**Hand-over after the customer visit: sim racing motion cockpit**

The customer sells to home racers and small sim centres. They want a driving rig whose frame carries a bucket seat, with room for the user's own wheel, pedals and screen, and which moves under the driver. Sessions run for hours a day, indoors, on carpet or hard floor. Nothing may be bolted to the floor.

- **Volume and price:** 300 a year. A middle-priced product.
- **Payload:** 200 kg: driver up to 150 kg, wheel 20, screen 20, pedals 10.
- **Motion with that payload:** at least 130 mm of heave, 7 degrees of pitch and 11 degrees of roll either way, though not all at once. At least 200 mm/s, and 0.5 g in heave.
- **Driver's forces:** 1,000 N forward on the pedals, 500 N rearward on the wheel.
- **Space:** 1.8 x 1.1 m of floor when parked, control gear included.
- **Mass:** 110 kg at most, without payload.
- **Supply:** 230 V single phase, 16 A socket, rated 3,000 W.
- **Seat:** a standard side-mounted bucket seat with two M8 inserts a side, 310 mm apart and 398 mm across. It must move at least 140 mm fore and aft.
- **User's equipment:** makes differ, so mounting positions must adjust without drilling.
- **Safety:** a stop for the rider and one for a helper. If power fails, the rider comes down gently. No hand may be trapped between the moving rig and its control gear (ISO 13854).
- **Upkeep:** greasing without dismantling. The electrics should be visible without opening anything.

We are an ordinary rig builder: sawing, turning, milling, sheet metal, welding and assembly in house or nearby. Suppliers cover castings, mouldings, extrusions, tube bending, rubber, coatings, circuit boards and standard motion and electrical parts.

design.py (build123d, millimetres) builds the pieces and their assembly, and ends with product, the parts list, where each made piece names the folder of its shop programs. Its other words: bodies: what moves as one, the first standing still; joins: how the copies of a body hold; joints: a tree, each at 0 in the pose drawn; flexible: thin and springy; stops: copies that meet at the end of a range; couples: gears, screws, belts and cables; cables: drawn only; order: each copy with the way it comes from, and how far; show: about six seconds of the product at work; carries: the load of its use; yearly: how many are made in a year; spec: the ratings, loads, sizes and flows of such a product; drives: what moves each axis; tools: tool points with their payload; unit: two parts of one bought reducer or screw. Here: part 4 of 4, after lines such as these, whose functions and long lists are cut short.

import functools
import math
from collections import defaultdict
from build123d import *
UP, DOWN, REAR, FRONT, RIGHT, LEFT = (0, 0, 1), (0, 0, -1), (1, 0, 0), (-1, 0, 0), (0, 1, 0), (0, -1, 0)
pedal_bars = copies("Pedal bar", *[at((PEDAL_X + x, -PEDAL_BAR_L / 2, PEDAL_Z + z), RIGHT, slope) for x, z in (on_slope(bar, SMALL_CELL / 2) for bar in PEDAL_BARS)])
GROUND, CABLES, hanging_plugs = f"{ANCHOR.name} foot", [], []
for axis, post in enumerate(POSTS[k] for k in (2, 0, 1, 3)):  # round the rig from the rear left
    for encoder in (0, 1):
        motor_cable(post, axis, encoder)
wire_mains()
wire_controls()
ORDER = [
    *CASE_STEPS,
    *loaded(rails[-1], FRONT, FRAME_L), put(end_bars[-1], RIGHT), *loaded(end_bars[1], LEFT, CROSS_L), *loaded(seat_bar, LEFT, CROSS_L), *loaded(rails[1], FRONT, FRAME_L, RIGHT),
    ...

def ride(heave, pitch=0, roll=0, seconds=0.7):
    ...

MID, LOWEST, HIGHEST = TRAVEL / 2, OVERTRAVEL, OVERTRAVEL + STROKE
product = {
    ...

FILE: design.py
    #   230 V 16 A by a detachable cord to the inlet with its switch and filter, through the breaker and the contactor to the terminals,
    #     and from there 1.5 mm2 to each drive. One drive takes 5.1 A at its full power; all four take 7 A to lift the full load at full speed.
    #   24 V 2.5 A from the rail power supply behind the breaker, to the interface board, which feeds the fan (0.1 A), the contactor's coil (0.1 A) and the drives' enable and homing inputs (0.04 A).
    #   5 V 0.3 A from the board's regulator, for its controller and the touch panel.
    #   Earth from the inlet to its stud in the back wall, from there by the terminals to each drive and its motor, and from a second stud by a strap to the frame.
    #     The case's panels are screwed together on bare zinc flanges, which carry the earth to each of them.
    # Each motor (4 A, 12 A peak) hangs on its own drive by a 4 x 1 mm2 cable with four-pole plugs, and its encoder by a screened cable with a nine-pole plug.
    # The board takes targets from the PC by USB, and gives each drive step (40 a mm, 10 kHz at most), direction, enable and the homing torque limit
    #   by a nine-core cable, the first two at 5 V and the others at 24 V; the drive answers with its alarm and with torque reached.
    # After every start each post homes: it retracts at 10 mm/s until its drive reports that it pulls on the top bumper with a fifth of its rated torque, which is 0.
    #   The homing wire goes to the drive's limit input for retracting alone; the lifting direction keeps its full torque, and lowers the rider at that speed.
    #   Targets are taken only after homing, and only from LOWEST to HIGHEST. An alarm, or peak torque in a ride, disables all four drives.
    # The contactor's coil gets its 24 V through the stop button on the lid, the rider's stop, and the start button or its own holding contact; the station hangs
    #   on a four-core lead. Either stop takes mains and enable off all four drives until start is pressed again. The mirror contact shows the board a welded contactor.
    # The motors have no holding brakes: without mains each drive shorts its motor's windings, and the rig sinks slowly onto its top bumpers.
    "cables": CABLES,
    "order": ORDER,
    "show": [
        ride(MID, seconds=0.8), ride(HIGHEST, seconds=0.5), ride(MID, seconds=0.5), ride(MID, 8), ride(MID, -8, seconds=1), ride(MID, seconds=0.5),
        ride(MID, 0, 12.5), ride(MID, 0, -12.5, seconds=1), ride(LOWEST, seconds=1), ride(0, seconds=0.5),
    ],
    "carries": [{"on": ["Base cushion-1", "Thigh cushion-1"], "newtons": 1500}, {"on": ["Wheel beam-1"], "newtons": 200}, {"on": ["Screen beam-1"], "newtons": 200}, {"on": pedal_bars, "newtons": 100}],
    "spec": {
        "grams": 98000,
        "volts": 230,
        "watts": 3000,
        "loads": [{"on": "Pedal bar-1", "newtons": 1000, "way": list(FRONT)}, {"on": "Wheel beam-1", "newtons": 500, "way": list(REAR)}],  # full braking, and a pull on the wheel
    },
}
